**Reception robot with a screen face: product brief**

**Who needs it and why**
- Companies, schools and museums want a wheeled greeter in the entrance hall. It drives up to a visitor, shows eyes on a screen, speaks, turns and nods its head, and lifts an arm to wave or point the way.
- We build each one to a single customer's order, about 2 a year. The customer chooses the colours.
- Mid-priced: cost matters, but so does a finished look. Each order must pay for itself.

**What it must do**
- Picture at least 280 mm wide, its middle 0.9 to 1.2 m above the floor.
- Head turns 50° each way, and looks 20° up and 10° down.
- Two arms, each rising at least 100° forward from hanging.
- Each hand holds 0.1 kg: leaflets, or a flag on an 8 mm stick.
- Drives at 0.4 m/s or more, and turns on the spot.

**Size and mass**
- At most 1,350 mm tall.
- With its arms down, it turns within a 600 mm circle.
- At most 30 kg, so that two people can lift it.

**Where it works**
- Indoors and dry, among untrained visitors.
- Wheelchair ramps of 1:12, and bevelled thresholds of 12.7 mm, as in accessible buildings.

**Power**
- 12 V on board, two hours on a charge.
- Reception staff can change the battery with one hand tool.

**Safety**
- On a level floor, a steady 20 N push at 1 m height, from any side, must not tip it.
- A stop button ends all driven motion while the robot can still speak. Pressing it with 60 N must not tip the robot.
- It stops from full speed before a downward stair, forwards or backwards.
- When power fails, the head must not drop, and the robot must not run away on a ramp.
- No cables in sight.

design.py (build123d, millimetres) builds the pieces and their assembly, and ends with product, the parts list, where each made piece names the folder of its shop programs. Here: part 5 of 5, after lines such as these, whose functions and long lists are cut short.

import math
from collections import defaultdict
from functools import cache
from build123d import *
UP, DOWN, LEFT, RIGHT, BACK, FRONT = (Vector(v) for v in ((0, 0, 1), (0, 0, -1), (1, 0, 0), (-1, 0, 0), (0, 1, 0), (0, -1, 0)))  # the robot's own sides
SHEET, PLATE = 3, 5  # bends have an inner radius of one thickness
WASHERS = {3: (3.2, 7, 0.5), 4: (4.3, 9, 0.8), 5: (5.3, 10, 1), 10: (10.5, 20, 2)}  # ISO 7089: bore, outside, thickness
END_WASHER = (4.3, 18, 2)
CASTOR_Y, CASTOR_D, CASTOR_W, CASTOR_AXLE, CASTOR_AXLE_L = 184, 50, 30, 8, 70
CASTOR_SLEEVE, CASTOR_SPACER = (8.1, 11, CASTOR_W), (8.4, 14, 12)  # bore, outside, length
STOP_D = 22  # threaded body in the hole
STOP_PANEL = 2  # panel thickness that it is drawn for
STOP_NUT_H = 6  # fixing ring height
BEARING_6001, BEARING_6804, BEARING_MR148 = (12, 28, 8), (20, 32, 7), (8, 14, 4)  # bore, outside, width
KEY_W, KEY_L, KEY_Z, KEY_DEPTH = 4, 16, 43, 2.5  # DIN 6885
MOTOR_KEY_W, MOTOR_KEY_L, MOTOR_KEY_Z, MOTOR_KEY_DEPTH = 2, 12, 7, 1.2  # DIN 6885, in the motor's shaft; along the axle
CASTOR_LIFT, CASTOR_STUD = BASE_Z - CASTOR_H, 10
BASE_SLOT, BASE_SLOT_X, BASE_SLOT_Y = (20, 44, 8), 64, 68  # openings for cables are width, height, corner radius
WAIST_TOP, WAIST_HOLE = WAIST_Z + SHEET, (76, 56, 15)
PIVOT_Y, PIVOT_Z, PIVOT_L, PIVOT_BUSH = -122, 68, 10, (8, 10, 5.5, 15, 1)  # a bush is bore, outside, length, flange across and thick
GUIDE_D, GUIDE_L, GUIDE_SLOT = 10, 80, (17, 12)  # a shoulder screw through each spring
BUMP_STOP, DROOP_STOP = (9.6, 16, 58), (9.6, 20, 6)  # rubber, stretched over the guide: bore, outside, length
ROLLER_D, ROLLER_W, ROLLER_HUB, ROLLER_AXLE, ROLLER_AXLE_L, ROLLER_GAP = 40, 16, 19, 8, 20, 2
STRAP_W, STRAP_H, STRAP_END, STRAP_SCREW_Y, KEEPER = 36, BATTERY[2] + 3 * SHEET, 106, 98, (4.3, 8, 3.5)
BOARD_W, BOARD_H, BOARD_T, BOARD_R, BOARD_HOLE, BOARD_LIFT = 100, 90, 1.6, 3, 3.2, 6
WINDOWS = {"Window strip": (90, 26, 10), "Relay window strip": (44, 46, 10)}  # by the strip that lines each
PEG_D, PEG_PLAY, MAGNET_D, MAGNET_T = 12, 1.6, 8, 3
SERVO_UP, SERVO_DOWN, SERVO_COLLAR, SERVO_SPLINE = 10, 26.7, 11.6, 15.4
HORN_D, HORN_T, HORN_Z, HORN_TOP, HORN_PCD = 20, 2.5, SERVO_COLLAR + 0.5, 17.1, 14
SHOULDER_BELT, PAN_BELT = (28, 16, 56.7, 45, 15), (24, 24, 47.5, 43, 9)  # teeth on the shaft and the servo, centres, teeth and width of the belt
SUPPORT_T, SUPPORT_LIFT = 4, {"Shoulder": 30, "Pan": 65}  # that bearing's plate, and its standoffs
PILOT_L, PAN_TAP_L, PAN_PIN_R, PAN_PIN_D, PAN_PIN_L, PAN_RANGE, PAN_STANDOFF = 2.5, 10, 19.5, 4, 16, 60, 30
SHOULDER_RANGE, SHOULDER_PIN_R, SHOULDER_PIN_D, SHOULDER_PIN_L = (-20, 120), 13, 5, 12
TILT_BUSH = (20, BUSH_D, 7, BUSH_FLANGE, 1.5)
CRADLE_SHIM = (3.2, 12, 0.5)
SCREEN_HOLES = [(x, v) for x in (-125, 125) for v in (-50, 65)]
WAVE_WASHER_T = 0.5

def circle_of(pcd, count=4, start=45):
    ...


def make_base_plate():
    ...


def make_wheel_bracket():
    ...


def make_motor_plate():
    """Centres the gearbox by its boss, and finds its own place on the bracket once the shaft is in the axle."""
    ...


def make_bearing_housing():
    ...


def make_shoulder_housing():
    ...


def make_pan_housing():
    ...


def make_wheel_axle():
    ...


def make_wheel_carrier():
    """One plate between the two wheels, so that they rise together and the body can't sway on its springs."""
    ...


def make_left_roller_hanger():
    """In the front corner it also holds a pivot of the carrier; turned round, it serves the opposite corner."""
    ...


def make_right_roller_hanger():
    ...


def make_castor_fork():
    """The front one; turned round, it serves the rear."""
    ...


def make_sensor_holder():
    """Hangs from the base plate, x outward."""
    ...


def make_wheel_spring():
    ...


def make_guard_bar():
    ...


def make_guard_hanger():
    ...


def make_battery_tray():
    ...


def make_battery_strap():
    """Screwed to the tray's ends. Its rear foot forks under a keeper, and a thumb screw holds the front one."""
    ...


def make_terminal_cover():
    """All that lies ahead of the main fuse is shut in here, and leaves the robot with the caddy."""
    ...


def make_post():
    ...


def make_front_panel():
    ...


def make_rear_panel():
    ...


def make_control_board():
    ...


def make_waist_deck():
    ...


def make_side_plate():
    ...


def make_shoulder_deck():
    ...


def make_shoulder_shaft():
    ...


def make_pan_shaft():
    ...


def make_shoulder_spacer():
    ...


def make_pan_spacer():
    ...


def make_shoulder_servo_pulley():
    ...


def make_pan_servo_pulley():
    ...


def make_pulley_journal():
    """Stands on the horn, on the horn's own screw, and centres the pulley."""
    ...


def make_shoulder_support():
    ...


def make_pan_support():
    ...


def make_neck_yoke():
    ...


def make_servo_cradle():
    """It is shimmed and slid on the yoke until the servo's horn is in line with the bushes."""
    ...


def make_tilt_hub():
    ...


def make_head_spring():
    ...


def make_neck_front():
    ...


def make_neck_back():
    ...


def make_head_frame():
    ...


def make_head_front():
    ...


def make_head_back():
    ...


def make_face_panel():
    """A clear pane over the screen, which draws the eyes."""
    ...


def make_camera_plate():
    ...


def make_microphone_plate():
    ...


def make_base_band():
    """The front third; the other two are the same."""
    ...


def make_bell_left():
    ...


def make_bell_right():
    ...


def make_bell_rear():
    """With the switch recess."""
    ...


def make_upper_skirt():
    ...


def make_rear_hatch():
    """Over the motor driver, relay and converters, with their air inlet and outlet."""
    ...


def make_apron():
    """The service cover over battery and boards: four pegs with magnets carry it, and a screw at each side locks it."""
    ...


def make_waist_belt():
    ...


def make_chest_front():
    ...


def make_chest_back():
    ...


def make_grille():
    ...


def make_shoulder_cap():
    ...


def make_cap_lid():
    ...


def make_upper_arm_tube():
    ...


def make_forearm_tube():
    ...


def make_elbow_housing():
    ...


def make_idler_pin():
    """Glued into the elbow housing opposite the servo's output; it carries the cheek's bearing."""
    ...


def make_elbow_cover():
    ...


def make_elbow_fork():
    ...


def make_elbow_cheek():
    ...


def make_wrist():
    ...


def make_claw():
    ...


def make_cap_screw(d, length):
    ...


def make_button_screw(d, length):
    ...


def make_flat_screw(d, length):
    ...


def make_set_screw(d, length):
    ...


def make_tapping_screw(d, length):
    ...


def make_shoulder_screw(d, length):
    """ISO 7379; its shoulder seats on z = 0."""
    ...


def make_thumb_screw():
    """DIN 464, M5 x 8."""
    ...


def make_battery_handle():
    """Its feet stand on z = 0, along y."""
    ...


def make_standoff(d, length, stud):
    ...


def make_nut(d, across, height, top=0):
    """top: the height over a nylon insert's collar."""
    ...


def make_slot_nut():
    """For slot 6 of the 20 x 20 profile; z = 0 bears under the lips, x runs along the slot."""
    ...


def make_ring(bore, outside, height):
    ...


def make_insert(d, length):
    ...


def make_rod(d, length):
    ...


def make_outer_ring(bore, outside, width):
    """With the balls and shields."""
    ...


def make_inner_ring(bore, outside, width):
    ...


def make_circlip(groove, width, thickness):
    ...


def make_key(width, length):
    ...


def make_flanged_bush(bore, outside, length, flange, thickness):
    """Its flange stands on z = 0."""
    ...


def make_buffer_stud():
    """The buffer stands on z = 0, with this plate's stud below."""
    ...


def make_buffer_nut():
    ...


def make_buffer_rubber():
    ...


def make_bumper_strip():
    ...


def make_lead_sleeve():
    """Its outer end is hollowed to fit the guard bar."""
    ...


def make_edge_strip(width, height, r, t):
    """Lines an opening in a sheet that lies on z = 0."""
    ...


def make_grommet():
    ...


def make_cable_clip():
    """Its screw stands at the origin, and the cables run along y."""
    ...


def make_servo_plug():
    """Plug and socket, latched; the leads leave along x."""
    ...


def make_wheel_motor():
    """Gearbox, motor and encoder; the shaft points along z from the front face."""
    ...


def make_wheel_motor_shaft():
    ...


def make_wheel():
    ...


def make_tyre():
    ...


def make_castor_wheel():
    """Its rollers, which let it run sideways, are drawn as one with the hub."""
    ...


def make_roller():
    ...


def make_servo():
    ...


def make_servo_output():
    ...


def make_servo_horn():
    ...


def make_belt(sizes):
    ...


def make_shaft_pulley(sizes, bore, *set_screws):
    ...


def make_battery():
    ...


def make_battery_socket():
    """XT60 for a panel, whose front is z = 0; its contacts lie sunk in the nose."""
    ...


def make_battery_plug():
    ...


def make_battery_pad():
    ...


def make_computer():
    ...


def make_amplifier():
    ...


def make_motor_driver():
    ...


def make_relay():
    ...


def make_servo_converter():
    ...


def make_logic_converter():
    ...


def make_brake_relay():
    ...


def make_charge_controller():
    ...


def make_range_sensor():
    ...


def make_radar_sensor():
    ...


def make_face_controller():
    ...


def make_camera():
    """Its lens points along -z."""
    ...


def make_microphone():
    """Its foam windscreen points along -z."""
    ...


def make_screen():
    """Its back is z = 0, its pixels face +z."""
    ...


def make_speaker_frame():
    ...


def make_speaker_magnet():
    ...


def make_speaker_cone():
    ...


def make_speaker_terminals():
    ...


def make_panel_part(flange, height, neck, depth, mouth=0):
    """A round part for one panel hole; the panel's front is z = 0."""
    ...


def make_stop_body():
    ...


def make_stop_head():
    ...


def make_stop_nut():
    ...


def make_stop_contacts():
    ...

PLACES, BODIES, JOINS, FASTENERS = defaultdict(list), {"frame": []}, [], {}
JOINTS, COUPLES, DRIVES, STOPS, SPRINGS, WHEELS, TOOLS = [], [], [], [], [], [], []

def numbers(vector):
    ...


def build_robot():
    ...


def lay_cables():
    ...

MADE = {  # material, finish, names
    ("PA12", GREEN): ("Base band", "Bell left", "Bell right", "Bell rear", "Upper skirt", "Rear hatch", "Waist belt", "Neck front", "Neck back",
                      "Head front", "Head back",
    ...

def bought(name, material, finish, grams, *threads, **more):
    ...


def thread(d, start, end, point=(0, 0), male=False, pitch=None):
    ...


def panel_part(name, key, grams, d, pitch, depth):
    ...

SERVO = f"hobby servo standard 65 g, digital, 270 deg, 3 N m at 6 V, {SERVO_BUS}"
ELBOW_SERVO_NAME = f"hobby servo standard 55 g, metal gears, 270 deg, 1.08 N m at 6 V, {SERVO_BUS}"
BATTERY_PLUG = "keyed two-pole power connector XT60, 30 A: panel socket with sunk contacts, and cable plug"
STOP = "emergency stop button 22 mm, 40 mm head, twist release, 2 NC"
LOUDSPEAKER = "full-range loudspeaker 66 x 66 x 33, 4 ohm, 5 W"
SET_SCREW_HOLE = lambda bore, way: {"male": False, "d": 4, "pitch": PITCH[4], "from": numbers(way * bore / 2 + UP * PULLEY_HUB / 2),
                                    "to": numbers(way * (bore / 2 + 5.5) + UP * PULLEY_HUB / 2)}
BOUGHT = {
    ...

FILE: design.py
    "Battery plug": bought(BATTERY_PLUG, "pa6", "yellow plastic", 4),
    "Battery pad": bought("self-adhesive EPDM foam pad 28 x 14 x 4", "foam", "black rubber", 0.2),
    "Computer": bought("single-board computer 85 x 56, 5 V 3 A, with wireless network", "FR4", "green plastic", 50),
    "Amplifier": bought("class D amplifier module 5 V 3 W", "FR4", "blue plastic", 10),
    "Motor driver": bought("two-channel DC motor driver module 12 V, 10 A a channel, current limit, short-circuit braking", "FR4", "red plastic", 70),
    "Relay": bought("flange-mount power relay, coil 12 V 1.6 W, 40 A", "pa6", "black plastic", 35),
    "Brake relay": bought("flange-mount relay, two changeover contacts 10 A, coil 12 V 0.9 W", "pa6", "black plastic", 40),
    "Charge controller": bought("potted DC UPS charge controller for 12 V lead-acid, 24 V 5 A in, 3 A to the battery and 5 A to the load at once, "
                                "low-voltage disconnect at 11 V, proof against reverse polarity and back feed", "aluminium", "aluminium", 150),
    "Servo converter": bought("potted DC-DC converter 12 V to 6 V 20 A, current limit", "aluminium", "aluminium", 220),
    "Logic converter": bought("potted DC-DC converter 12 V to 5 V, two outputs of 4 A, each short-circuit proof", "aluminium", "aluminium", 60),
    "Range sensor": bought("infrared time-of-flight range sensor 1 to 50 cm, 15 deg beam, 50 readings a second, 5 V 20 mA, pulse-width output",
                           "FR4", "black plastic", 1),
    "Radar sensor": bought("60 GHz radar proximity sensor 0.1 to 2 m, works through plastics, 5 V 30 mA, open-drain output", "FR4", "black plastic", 3),
    **panel_part("round rocker switch, M22 neck with nut, two-pole on-off, 20 A 12 V", "Main switch", 10, 22, 1.5, 25),
    **panel_part("panel fuse holder M15 with fuse 6.3 x 32, 20 A", "Fuse holder", 12, 15, 1, 38),
    **panel_part("panel fuse holder M15 with fuse 6.3 x 32, 5 A", "Logic fuse holder", 12, 15, 1, 38),
    **panel_part("panel fuse holder M15 with fuse 6.3 x 32, 7.5 A", "Charge fuse holder", 12, 15, 1, 38),
    **panel_part("DC barrel socket, panel 5.5 x 2.5, M12, 24 V 5 A, with break contact", "Charge socket", 3, 12, 1, 18),
    "Stop body": bought(STOP, "pa6", "black plastic", 14, thread(STOP_D, -13, -0.5, male=True, pitch=1.5)),
    "Stop nut": bought(STOP, "pa6", "grey plastic", 4, thread(STOP_D, -STOP_PANEL - STOP_NUT_H, -STOP_PANEL, pitch=1.5)),
    "Stop contacts": bought(STOP, "pa6", "grey plastic", 28),
    "Stop head": bought(STOP, "pa6", "red plastic", 14),
    "Speaker frame": bought(LOUDSPEAKER, "zinc steel", "zinc steel", 88),
    "Speaker magnet": bought(LOUDSPEAKER, "hard ferrite", "black ferrite", 47),
    "Speaker cone": bought(LOUDSPEAKER, "paper", "black paper", 2.2, flexible=True),
    "Speaker terminals": bought(LOUDSPEAKER, "tinned brass on fibre board", "tin", 0.5),
    "Screen": bought("open-frame LCD 14 inch, 1920 x 1080, 324 x 192, 5 V 1.5 A", "glass and PC", "#d9cdec plastic", 450,
                     *(thread(3, 0, 7, p) for p in SCREEN_HOLES)),
    "Face controller": bought("USB display controller with hub, 5 V 0.5 A", "FR4 in ABS", "black plastic", 45),
    "Camera": bought("USB camera module 1280 x 720, 5 V", "FR4", "black plastic", 10),
    "Microphone": bought("USB microphone array module with foam windscreen, 5 V", "FR4", "black plastic", 8),
    "Servo": bought(SERVO, "pa6, glass-filled", "black plastic", 64),
    "Servo output": bought(SERVO, "steel", "steel", 1, thread(3, SERVO_SPLINE, SERVO_SPLINE - 5)),
    "Elbow servo": bought(ELBOW_SERVO_NAME, "pa6, glass-filled", "black plastic", 54),
    "Elbow servo output": bought(ELBOW_SERVO_NAME, "brass", "brass", 1, thread(3, SERVO_SPLINE, SERVO_SPLINE - 5)),
    "Servo horn": bought("round aluminium servo horn, 25 teeth, four M3 on 14", "aluminium", "aluminium", 2.5,
                         *(thread(3, HORN_TOP, HORN_TOP - HORN_T, p) for p in circle_of(HORN_PCD))),
    "Cradle shim": bought("laminated shim washer 3.2 x 12, peeled to fit, about 0.5", "stainless steel", "stainless steel", 0.4),
    "Shoulder pulley": bought("timing pulley HTD 5M, 28 teeth, 15 mm belt, bore 12", "aluminium", "aluminium", 72,
                              *(SET_SCREW_HOLE(BEARING_6001[0], way) for way in (LEFT, BACK))),
    "Pan pulley": bought("timing pulley HTD 5M, 24 teeth, 9 mm belt, bore 20", "aluminium", "aluminium", 33, SET_SCREW_HOLE(BEARING_6804[0], BACK)),
    "Shoulder belt": bought("timing belt round-tooth 5 mm, 15 wide, endless, 225 long, 45 teeth", "rubber", "black rubber", 12, flexible=True),
    "Pan belt": bought("timing belt round-tooth 5 mm, 9 wide, endless, 215 long, 43 teeth", "rubber", "black rubber", 7, flexible=True),
    "Circlip 12": bought("shaft circlip DIN 471 12 x 1, groove 11.5 x 1.1", "spring steel", "blackened steel", 0.5, flexible=True),
    "Circlip 20": bought("shaft circlip DIN 471 20 x 1.2, groove 19 x 1.3", "spring steel", "blackened steel", 1.3, flexible=True),
    "Tilt bush": bought("flanged plain bush 20 x 23 x 7, flange 30, plastic", "acetal (POM)", "grey plastic", 1.5),
    "Bearing MR148 outer": bought("ball bearing MR148ZZ, 8 x 14 x 4", "bearing steel", "steel", 1.2),
    "Bearing MR148 inner": bought("ball bearing MR148ZZ, 8 x 14 x 4", "bearing steel", "steel", 1),
    **{f"Bearing {size} {ring}": {"bought": f"BEARING {size}"} for size in ("6001", "6804") for ring in ("outer", "inner")},
    **{name: bought(f"rubber grommet strip for {t} mm sheet, cut to {length} mm", "rubber EPDM", "black rubber", grams)
       for name, t, length, grams in (("Base strip", PLATE, 115, 2), ("Window strip", SHEET, 215, 3.4), ("Relay window strip", SHEET, 163, 2.6),
                                      ("Waist strip", SHEET, 238, 3.8))},
    "Grommet": bought("push-in rubber grommet for a 14 mm hole, 14 x 10, 4 mm panel", "rubber", "black rubber", 1.2, flexible=True),
    "Cable clip": bought("nylon P-clip 8 mm, M3", "pa6", "white plastic", 0.7),
    "Servo plug": bought("three-way latching wire-to-wire connector 2.5 mm, 3 A, on an adhesive pad", "pa6", "white plastic", 2),
    "Stop pin": {"bought": f"ISO2338 {PAN_PIN_D}x{PAN_PIN_L}"},
    "Shoulder stop pin": bought(f"hardened dowel pin {SHOULDER_PIN_D} m6 x {SHOULDER_PIN_L}, steel, ISO 8734", "bearing steel", "steel", 1.8),
    "Magnet": {"bought": "MAGNET 8x3"},
    "Lock nut M3": {"bought": "ISO10511 M3"},
    "Thin nut M4": {"bought": "ISO4035 M4"},
    **{f"Nut M{d}": {"bought": f"ISO4032 M{d}"} for d in (5, 6, 8)},
    **{f"Washer M{d}": {"bought": f"ISO7089 M{d}"} for d in WASHERS},
    "Wave washer M4": {"bought": "DIN137 M4"},
}

if __name__ == "__main__":
    order = build_robot()
    assembly = Compound(children=[
        *[place * make_base_plate() for place in PLACES["Base plate"]],  # Base plate
        *[place * make_post() for place in PLACES["Post"]],  # Post
        *[place * make_wheel_bracket() for place in PLACES["Wheel bracket"]],  # Wheel bracket
        *[place * make_wheel_axle() for place in PLACES["Wheel axle"]],  # Wheel axle
        *[place * make_bearing_housing() for place in PLACES["Bearing housing"]],  # Bearing housing
        *[place * make_motor_plate() for place in PLACES["Motor plate"]],  # Motor plate
        *[place * make_guard_hanger() for place in PLACES["Guard hanger"]],  # Guard hanger
        *[place * make_guard_bar() for place in PLACES["Guard bar"]],  # Guard bar
        *[place * make_wheel_carrier() for place in PLACES["Wheel carrier"]],  # Wheel carrier
        *[place * make_left_roller_hanger() for place in PLACES["Left roller hanger"]],  # Left roller hanger
        *[place * make_right_roller_hanger() for place in PLACES["Right roller hanger"]],  # Right roller hanger
        *[place * make_castor_fork() for place in PLACES["Castor fork"]],  # Castor fork
        *[place * make_sensor_holder() for place in PLACES["Sensor holder"]],  # Sensor holder
        *[place * make_wheel_spring() for place in PLACES["Wheel spring"]],  # Wheel spring
        *[place * make_battery_tray() for place in PLACES["Battery tray"]],  # Battery tray
        *[place * make_battery_strap() for place in PLACES["Battery strap"]],  # Battery strap
        *[place * make_terminal_cover() for place in PLACES["Terminal cover"]],  # Terminal cover
        *[place * make_front_panel() for place in PLACES["Front panel"]],  # Front panel
        *[place * make_control_board() for place in PLACES["Control board"]],  # Control board
        *[place * make_rear_panel() for place in PLACES["Rear panel"]],  # Rear panel
        *[place * make_base_band() for place in PLACES["Base band"]],  # Base band
        *[place * make_bell_left() for place in PLACES["Bell left"]],  # Bell left
        *[place * make_bell_rear() for place in PLACES["Bell rear"]],  # Bell rear
        *[place * make_bell_right() for place in PLACES["Bell right"]],  # Bell right
        *[place * make_upper_skirt() for place in PLACES["Upper skirt"]],  # Upper skirt
        *[place * make_waist_deck() for place in PLACES["Waist deck"]],  # Waist deck
        *[place * make_waist_belt() for place in PLACES["Waist belt"]],  # Waist belt
        *[place * make_rear_hatch() for place in PLACES["Rear hatch"]],  # Rear hatch
        *[place * make_apron() for place in PLACES["Apron"]],  # Apron
        *[place * make_side_plate() for place in PLACES["Side plate"]],  # Side plate
        *[place * make_shoulder_housing() for place in PLACES["Shoulder housing"]],  # Shoulder housing
        *[place * make_shoulder_shaft() for place in PLACES["Shoulder shaft"]],  # Shoulder shaft
        *[place * make_shoulder_spacer() for place in PLACES["Shoulder spacer"]],  # Shoulder spacer
        *[place * make_shoulder_deck() for place in PLACES["Shoulder deck"]],  # Shoulder deck
        *[place * make_pan_housing() for place in PLACES["Pan housing"]],  # Pan housing
        *[place * make_pan_shaft() for place in PLACES["Pan shaft"]],  # Pan shaft
        *[place * make_pan_spacer() for place in PLACES["Pan spacer"]],  # Pan spacer
        *[place * make_pulley_journal() for place in PLACES["Pulley journal"]],  # Pulley journal
        *[place * make_shoulder_servo_pulley() for place in PLACES["Shoulder servo pulley"]],  # Shoulder servo pulley
        *[place * make_pan_servo_pulley() for place in PLACES["Pan servo pulley"]],  # Pan servo pulley
        *[place * make_shoulder_support() for place in PLACES["Shoulder support"]],  # Shoulder support
        *[place * make_pan_support() for place in PLACES["Pan support"]],  # Pan support
        *[place * make_chest_front() for place in PLACES["Chest front"]],  # Chest front
        *[place * make_grille() for place in PLACES["Grille"]],  # Grille
        *[place * make_chest_back() for place in PLACES["Chest back"]],  # Chest back
        *[place * make_neck_yoke() for place in PLACES["Neck yoke"]],  # Neck yoke
        *[place * make_servo_cradle() for place in PLACES["Servo cradle"]],  # Servo cradle
        *[place * make_tilt_hub() for place in PLACES["Tilt hub"]],  # Tilt hub
        *[place * make_head_spring() for place in PLACES["Head spring"]],  # Head spring
        *[place * make_head_frame() for place in PLACES["Head frame"]],  # Head frame
        *[place * make_neck_front() for place in PLACES["Neck front"]],  # Neck front
        *[place * make_neck_back() for place in PLACES["Neck back"]],  # Neck back
        *[place * make_head_front() for place in PLACES["Head front"]],  # Head front
        *[place * make_face_panel() for place in PLACES["Face panel"]],  # Face panel
        *[place * make_camera_plate() for place in PLACES["Camera plate"]],  # Camera plate
        *[place * make_microphone_plate() for place in PLACES["Microphone plate"]],  # Microphone plate
        *[place * make_head_back() for place in PLACES["Head back"]],  # Head back
        *[place * make_elbow_housing() for place in PLACES["Elbow housing"]],  # Elbow housing
        *[place * make_elbow_cover() for place in PLACES["Elbow cover"]],  # Elbow cover
        *[place * make_idler_pin() for place in PLACES["Idler pin"]],  # Idler pin
        *[place * make_elbow_cheek() for place in PLACES["Elbow cheek"]],  # Elbow cheek
        *[place * make_elbow_fork() for place in PLACES["Elbow fork"]],  # Elbow fork
        *[place * make_forearm_tube() for place in PLACES["Forearm tube"]],  # Forearm tube
        *[place * make_wrist() for place in PLACES["Wrist"]],  # Wrist
        *[place * make_claw() for place in PLACES["Claw"]],  # Claw
        *[place * make_upper_arm_tube() for place in PLACES["Upper arm tube"]],  # Upper arm tube
        *[place * make_shoulder_cap() for place in PLACES["Shoulder cap"]],  # Shoulder cap
        *[place * make_cap_lid() for place in PLACES["Cap lid"]],  # Cap lid
        *[place * make_edge_strip(*BASE_SLOT, PLATE) for place in PLACES["Base strip"]],  # Base strip
        *[place * make_outer_ring(*BEARING_6001) for place in PLACES["Bearing 6001 outer"]],  # Bearing 6001 outer
        *[place * make_inner_ring(*BEARING_6001) for place in PLACES["Bearing 6001 inner"]],  # Bearing 6001 inner
        *[place * make_wheel_motor() for place in PLACES["Wheel motor"]],  # Wheel motor
        *[place * make_wheel_motor_shaft() for place in PLACES["Wheel motor shaft"]],  # Wheel motor shaft
        *[place * make_key(KEY_W, KEY_L) for place in PLACES["Key"]],  # Key
        *[place * make_key(MOTOR_KEY_W, MOTOR_KEY_L) for place in PLACES["Motor key"]],  # Motor key

        *[place * make_wheel() for place in PLACES["Wheel"]],  # Wheel
        *[place * make_tyre() for place in PLACES["Tyre"]],  # Tyre
        *[place * make_ring(*END_WASHER) for place in PLACES["End washer"]],  # End washer
        *[place * make_range_sensor() for place in PLACES["Range sensor"]],  # Range sensor
        *[place * make_radar_sensor() for place in PLACES["Radar sensor"]],  # Radar sensor
        *[place * make_bumper_strip() for place in PLACES["Bumper strip"]],  # Bumper strip
        *[place * make_lead_sleeve() for place in PLACES["Lead sleeve"]],  # Lead sleeve
        *[place * make_buffer_stud() for place in PLACES["Buffer stud"]],  # Buffer stud
        *[place * make_buffer_rubber() for place in PLACES["Buffer rubber"]],  # Buffer rubber
        *[place * make_buffer_nut() for place in PLACES["Buffer nut"]],  # Buffer nut
        *[place * make_standoff(5, CASTOR_LIFT, CASTOR_STUD) for place in PLACES["Castor standoff"]],  # Castor standoff
        *[place * make_nut(5, 8, 4.7) for place in PLACES["Nut M5"]],  # Nut M5
        *[place * make_nut(6, 10, 5.2) for place in PLACES["Nut M6"]],  # Nut M6
        *[place * make_nut(8, 13, 6.8) for place in PLACES["Nut M8"]],  # Nut M8
        *[place * make_castor_wheel() for place in PLACES["Castor wheel"]],  # Castor wheel
        *[place * make_ring(*CASTOR_SLEEVE) for place in PLACES["Castor sleeve"]],  # Castor sleeve
        *[place * make_ring(*CASTOR_SPACER) for place in PLACES["Castor spacer"]],  # Castor spacer
        *[place * make_ring(*WASHERS[5]) for place in PLACES["Washer M5"]],  # Washer M5
        *[place * make_roller() for place in PLACES["Roller"]],  # Roller
        *[place * make_shoulder_screw(ROLLER_AXLE, ROLLER_AXLE_L) for place in PLACES["Roller axle"]],  # Roller axle
        *[place * make_shoulder_screw(PIVOT_BUSH[0], PIVOT_L) for place in PLACES["Pivot screw"]],  # Pivot screw
        *[place * make_flanged_bush(*PIVOT_BUSH) for place in PLACES["Pivot bush"]],  # Pivot bush
        *[place * make_shoulder_screw(GUIDE_D, GUIDE_L) for place in PLACES["Spring guide"]],  # Spring guide
        *[place * make_ring(*BUMP_STOP) for place in PLACES["Bump stop"]],  # Bump stop
        *[place * make_ring(*DROOP_STOP) for place in PLACES["Droop stop"]],  # Droop stop
        *[place * make_ring(*WASHERS[10]) for place in PLACES["Washer M10"]],  # Washer M10
        *[place * make_battery_pad() for place in PLACES["Battery pad"]],  # Battery pad
        *[place * make_battery() for place in PLACES["Battery"]],  # Battery
        *[place * make_battery_handle() for place in PLACES["Battery handle"]],  # Battery handle
        *[place * make_battery_socket() for place in PLACES["Battery socket"]],  # Battery socket
        *[place * make_battery_plug() for place in PLACES["Battery plug"]],  # Battery plug
        *[place * make_thumb_screw() for place in PLACES["Thumb screw"]],  # Thumb screw
        *[place * make_ring(*KEEPER) for place in PLACES["Keeper spacer"]],  # Keeper spacer
        *[place * make_edge_strip(*WINDOWS["Window strip"], SHEET) for place in PLACES["Window strip"]],  # Window strip
        *[place * make_standoff(3, BOARD_LIFT, 6) for place in PLACES["Standoff M3"]],  # Standoff M3
        *[place * make_standoff(2.5, BOARD_LIFT, 6) for place in PLACES["Standoff M2.5"]],  # Standoff M2.5
        *[place * make_computer() for place in PLACES["Computer"]],  # Computer
        *[place * make_amplifier() for place in PLACES["Amplifier"]],  # Amplifier
        *[place * make_slot_nut() for place in PLACES["Slot nut"]],  # Slot nut
        *[place * make_edge_strip(*WINDOWS["Relay window strip"], SHEET) for place in PLACES["Relay window strip"]],  # Relay window strip
        *[place * make_motor_driver() for place in PLACES["Motor driver"]],  # Motor driver
        *[place * make_relay() for place in PLACES["Relay"]],  # Relay
        *[place * make_brake_relay() for place in PLACES["Brake relay"]],  # Brake relay
        *[place * make_charge_controller() for place in PLACES["Charge controller"]],  # Charge controller
        *[place * make_ring(*WASHERS[3]) for place in PLACES["Washer M3"]],  # Washer M3
        *[place * make_servo_converter() for place in PLACES["Servo converter"]],  # Servo converter
        *[place * make_logic_converter() for place in PLACES["Logic converter"]],  # Logic converter
        *[place * make_ring(*WASHERS[4]) for place in PLACES["Washer M4"]],  # Washer M4
        *[place * make_rod(MAGNET_D, MAGNET_T) for place in PLACES["Magnet"]],  # Magnet
        *[place * make_panel_part(26, 5, 22, 25) for place in PLACES["Main switch"]],  # Main switch
        *[place * make_ring(22, 28, 4) for place in PLACES["Main switch nut"]],  # Main switch nut
        *[place * make_panel_part(19, 12, 15, 38) for place in PLACES["Fuse holder"]],  # Fuse holder
        *[place * make_ring(15, 21, 4) for place in PLACES["Fuse holder nut"]],  # Fuse holder nut
        *[place * make_panel_part(19, 12, 15, 38) for place in PLACES["Logic fuse holder"]],  # Logic fuse holder
        *[place * make_ring(15, 21, 4) for place in PLACES["Logic fuse holder nut"]],  # Logic fuse holder nut
        *[place * make_panel_part(19, 12, 15, 38) for place in PLACES["Charge fuse holder"]],  # Charge fuse holder
        *[place * make_ring(15, 21, 4) for place in PLACES["Charge fuse holder nut"]],  # Charge fuse holder nut
        *[place * make_panel_part(13.8, 2, 12, 18, 6.3) for place in PLACES["Charge socket"]],  # Charge socket
        *[place * make_ring(12, 16, 4) for place in PLACES["Charge socket nut"]],  # Charge socket nut
        *[place * make_edge_strip(*WAIST_HOLE, SHEET) for place in PLACES["Waist strip"]],  # Waist strip
        *[place * make_grommet() for place in PLACES["Grommet"]],  # Grommet
        *[place * make_servo_plug() for place in PLACES["Servo plug"]],  # Servo plug
        *[place * make_circlip(11.5, 1.8, 1) for place in PLACES["Circlip 12"]],  # Circlip 12
        *[place * make_shaft_pulley(SHOULDER_BELT, BEARING_6001[0], LEFT, BACK) for place in PLACES["Shoulder pulley"]],  # Shoulder pulley
        *[place * make_servo() for place in PLACES["Servo"]],  # Servo
        *[place * make_servo_output() for place in PLACES["Servo output"]],  # Servo output
        *[place * make_nut(3, 5.5, 2.4, 4) for place in PLACES["Lock nut M3"]],  # Lock nut M3
        *[place * make_belt(SHOULDER_BELT) for place in PLACES["Shoulder belt"]],  # Shoulder belt
        *[place * make_cable_clip() for place in PLACES["Cable clip"]],  # Cable clip
        *[place * make_outer_ring(*BEARING_6804) for place in PLACES["Bearing 6804 outer"]],  # Bearing 6804 outer
        *[place * make_inner_ring(*BEARING_6804) for place in PLACES["Bearing 6804 inner"]],  # Bearing 6804 inner
        *[place * make_rod(PAN_PIN_D, PAN_PIN_L) for place in PLACES["Stop pin"]],  # Stop pin
        *[place * make_rod(SHOULDER_PIN_D, SHOULDER_PIN_L) for place in PLACES["Shoulder stop pin"]],  # Shoulder stop pin
        *[place * make_circlip(19, 2.6, 1.2) for place in PLACES["Circlip 20"]],  # Circlip 20
        *[place * make_shaft_pulley(PAN_BELT, BEARING_6804[0], BACK) for place in PLACES["Pan pulley"]],  # Pan pulley
        *[place * make_standoff(3, PAN_STANDOFF, 0) for place in PLACES["Servo standoff"]],  # Servo standoff
        *[place * make_standoff(3, SUPPORT_LIFT["Shoulder"], 0) for place in PLACES["Shoulder standoff"]],  # Shoulder standoff
        *[place * make_standoff(3, SUPPORT_LIFT["Pan"], 0) for place in PLACES["Pan standoff"]],  # Pan standoff
        *[place * make_belt(PAN_BELT) for place in PLACES["Pan belt"]],  # Pan belt
        *[place * make_speaker_frame() for place in PLACES["Speaker frame"]],  # Speaker frame
        *[place * make_speaker_magnet() for place in PLACES["Speaker magnet"]],  # Speaker magnet
        *[place * make_speaker_cone() for place in PLACES["Speaker cone"]],  # Speaker cone
        *[place * make_speaker_terminals() for place in PLACES["Speaker terminals"]],  # Speaker terminals
        *[place * make_stop_body() for place in PLACES["Stop body"]],  # Stop body
        *[place * make_stop_head() for place in PLACES["Stop head"]],  # Stop head
        *[place * make_stop_nut() for place in PLACES["Stop nut"]],  # Stop nut
        *[place * make_stop_contacts() for place in PLACES["Stop contacts"]],  # Stop contacts
        *[place * make_servo_horn() for place in PLACES["Servo horn"]],  # Servo horn
        *[place * make_flanged_bush(*TILT_BUSH) for place in PLACES["Tilt bush"]],  # Tilt bush
        *[place * make_ring(*CRADLE_SHIM) for place in PLACES["Cradle shim"]],  # Cradle shim
        *[place * make_nut(4, 7, 2) for place in PLACES["Thin nut M4"]],  # Thin nut M4
        *[place * make_screen() for place in PLACES["Screen"]],  # Screen
        *[place * make_face_controller() for place in PLACES["Face controller"]],  # Face controller
        *[place * make_camera() for place in PLACES["Camera"]],  # Camera
        *[place * make_microphone() for place in PLACES["Microphone"]],  # Microphone
        *[place * make_servo() for place in PLACES["Elbow servo"]],  # Elbow servo
        *[place * make_servo_output() for place in PLACES["Elbow servo output"]],  # Elbow servo output
        *[place * make_outer_ring(*BEARING_MR148) for place in PLACES["Bearing MR148 outer"]],  # Bearing MR148 outer
        *[place * make_inner_ring(*BEARING_MR148) for place in PLACES["Bearing MR148 inner"]],  # Bearing MR148 inner
        *[place * make_ring(4.3, 9, WAVE_WASHER_T) for place in PLACES["Wave washer M4"]],  # Wave washer M4
        *[place * make_button_screw(3, 10) for place in PLACES["Button screw M3x10"]],  # Button screw M3x10
        *[place * make_button_screw(3, 16) for place in PLACES["Button screw M3x16"]],  # Button screw M3x16
        *[place * make_button_screw(3, 20) for place in PLACES["Button screw M3x20"]],  # Button screw M3x20
        *[place * make_button_screw(3, 6) for place in PLACES["Button screw M3x6"]],  # Button screw M3x6
        *[place * make_button_screw(3, 8) for place in PLACES["Button screw M3x8"]],  # Button screw M3x8
        *[place * make_button_screw(4, 10) for place in PLACES["Button screw M4x10"]],  # Button screw M4x10
        *[place * make_button_screw(4, 8) for place in PLACES["Button screw M4x8"]],  # Button screw M4x8
        *[place * make_button_screw(5, 8) for place in PLACES["Button screw M5x8"]],  # Button screw M5x8
        *[place * make_cap_screw(2.5, 5) for place in PLACES["Cap screw M2.5x5"]],  # Cap screw M2.5x5
        *[place * make_cap_screw(3, 10) for place in PLACES["Cap screw M3x10"]],  # Cap screw M3x10
        *[place * make_cap_screw(3, 12) for place in PLACES["Cap screw M3x12"]],  # Cap screw M3x12
        *[place * make_cap_screw(3, 30) for place in PLACES["Cap screw M3x30"]],  # Cap screw M3x30
        *[place * make_cap_screw(3, 5) for place in PLACES["Cap screw M3x5"]],  # Cap screw M3x5
        *[place * make_cap_screw(3, 6) for place in PLACES["Cap screw M3x6"]],  # Cap screw M3x6
        *[place * make_cap_screw(3, 8) for place in PLACES["Cap screw M3x8"]],  # Cap screw M3x8
        *[place * make_cap_screw(4, 10) for place in PLACES["Cap screw M4x10"]],  # Cap screw M4x10
        *[place * make_cap_screw(4, 12) for place in PLACES["Cap screw M4x12"]],  # Cap screw M4x12
        *[place * make_cap_screw(4, 14) for place in PLACES["Cap screw M4x14"]],  # Cap screw M4x14
        *[place * make_cap_screw(4, 25) for place in PLACES["Cap screw M4x25"]],  # Cap screw M4x25
        *[place * make_cap_screw(4, 6) for place in PLACES["Cap screw M4x6"]],  # Cap screw M4x6
        *[place * make_cap_screw(5, 10) for place in PLACES["Cap screw M5x10"]],  # Cap screw M5x10
        *[place * make_cap_screw(5, 16) for place in PLACES["Cap screw M5x16"]],  # Cap screw M5x16
        *[place * make_cap_screw(5, 8) for place in PLACES["Cap screw M5x8"]],  # Cap screw M5x8
        *[place * make_cap_screw(6, 10) for place in PLACES["Cap screw M6x10"]],  # Cap screw M6x10
        *[place * make_cap_screw(CASTOR_AXLE, CASTOR_AXLE_L) for place in PLACES["Cap screw M8x70"]],  # Cap screw M8x70
        *[place * make_flat_screw(3, 8) for place in PLACES["Flat screw M3x8"]],  # Flat screw M3x8
        *[place * make_flat_screw(5, 12) for place in PLACES["Flat screw M5x12"]],  # Flat screw M5x12
        *[place * make_insert(3, 6) for place in PLACES["Insert M3x6"]],  # Insert M3x6
        *[place * make_insert(4, 6) for place in PLACES["Insert M4x6"]],  # Insert M4x6
        *[place * make_insert(4, 8) for place in PLACES["Insert M4x8"]],  # Insert M4x8
        *[place * make_set_screw(4, 4) for place in PLACES["Set screw M4x4"]],  # Set screw M4x4
        *[place * make_set_screw(4, 6) for place in PLACES["Set screw M4x6"]],  # Set screw M4x6
        *[place * make_tapping_screw(2.9, 13) for place in PLACES["Tapping screw 2.9x13"]],  # Tapping screw 2.9x13
        *[place * make_tapping_screw(2.9, 6.5) for place in PLACES["Tapping screw 2.9x6.5"]],  # Tapping screw 2.9x6.5
        *[place * make_tapping_screw(2.9, 9.5) for place in PLACES["Tapping screw 2.9x9.5"]],  # Tapping screw 2.9x9.5
    ])

    product = {
        "name": "Wheeled reception robot with a screen face",
        "yearly": 2,
        "pieces": {**{name: {"folder": name.lower().replace(" ", "_"), "material": material, "finish": finish}
                      for (material, finish), names in MADE.items() for name in names}, **BOUGHT, **FASTENERS},
        "bodies": BODIES,
        "joins": JOINS,
        "joints": JOINTS,
        "stops": STOPS,
        "springs": SPRINGS,
        "couples": COUPLES,
        "drives": DRIVES,
        "tools": TOOLS,
        "rolls": {"along": numbers(FRONT), "wheels": WHEELS},
        # Rails: the battery gives 12 V through the 20 A fuse in its terminal cover and through its plug. From there:
        #   12 V through the 7.5 A fuse, the charge controller's load output, one pole of the main switch and the 5 A fuse, 3.5 A: the logic converter,
        #     and the control board, whose regulator gives 5 V to the encoders and the twelve sensors.
        #   5 V, two outputs limited to 4 A: computer 3 A with amplifier 0.7 A; and through the neck the face controller with screen 2 A, camera and microphone.
        #   12 V through the other pole and the 40 A relay: motor driver (two wheel motors, 2 A each, limited to 4 A) and servo converter.
        #   6 V 20 A, servo converter, on two cores of 2.5 mm2: the control board's six keyed servo sockets. Shoulders, pan and tilt take 3 A at stall
        #     and the elbows 2.5 A; each cuts out when it is blocked, and has a resetting fuse that trips under that current.
        # Charging: from 24 V at the socket (4.2 A), the charge controller feeds that 3.5 A load itself, and gives the battery 3 A besides through the 7.5 A fuse.
        #   It leaves the socket's pin dead until a supply is plugged in. At 11.5 V the computer shuts down; at 11 V the controller cuts its load output until
        #   the next charge, and with it the relays' coils, so that nothing drains the battery.
        # A second caddy, complete like the group "battery", and a 12 V lead-acid charger with an XT60 plug come with the robot. The pieces listed here
        #   leave them out.
        # The coils of both relays run through the stop button and the charge socket's break contact, so either cuts every drive while the computer stays on.
        #   The brake relay then takes each wheel motor off the driver and shorts it, as it does with the robot switched off; springs carry the head.
        # The microcontroller sends PWM and direction to the motor driver, and takes its orders from the computer by USB. It stops the wheels for the bumper
        #   strip, a radar sensor or a range sensor that loses the floor, and keeps their acceleration under 1 m/s2. On the servos' bus it reads angle and
        #   load, so that each joint starts gently from where it stands and gives way when it is held; at each start it checks the shoulders' zero
        #   on their rear stops.
        # The robot's program keeps the front uphill on ramps, and rests no forearm that carries leaflets within 45 degrees of level.
        #   A tilt sensor with a gyro, on the control board, shows it a ramp.
        # From 0.47 m/s, forward or back, a stop at a step takes 24 mm for two readings and the answer, and 111 mm of braking. The six beams find an edge
        #   182 mm or more before a castor or wheel reaches it, at any angle.
        "cables": lay_cables(),
        "order": order,
        "show": [
            {"move": {"roll": 300, "right shoulder": 45}, "seconds": 1.2},
            {"move": {"pan": -30, "tilt": -6, "right shoulder": 90, "right elbow": 60}, "seconds": 1},
            {"move": {"right elbow": 95, "tilt": 10}, "seconds": 0.6},
            {"move": {"right elbow": 55, "tilt": 0}, "seconds": 0.7},
            {"move": {"pan": 35, "right shoulder": 20, "right elbow": 0, "left shoulder": 65, "left elbow": 55}, "seconds": 1.6},
            {"move": {"pan": 0, "right shoulder": 0, "left shoulder": 0, "left elbow": 0, "roll": 0}, "seconds": 1.5},
        ],
        "spec": {"grams": 22000, "size": [433, None, 1200], "volts": 12, "run_hours": 2},
    }
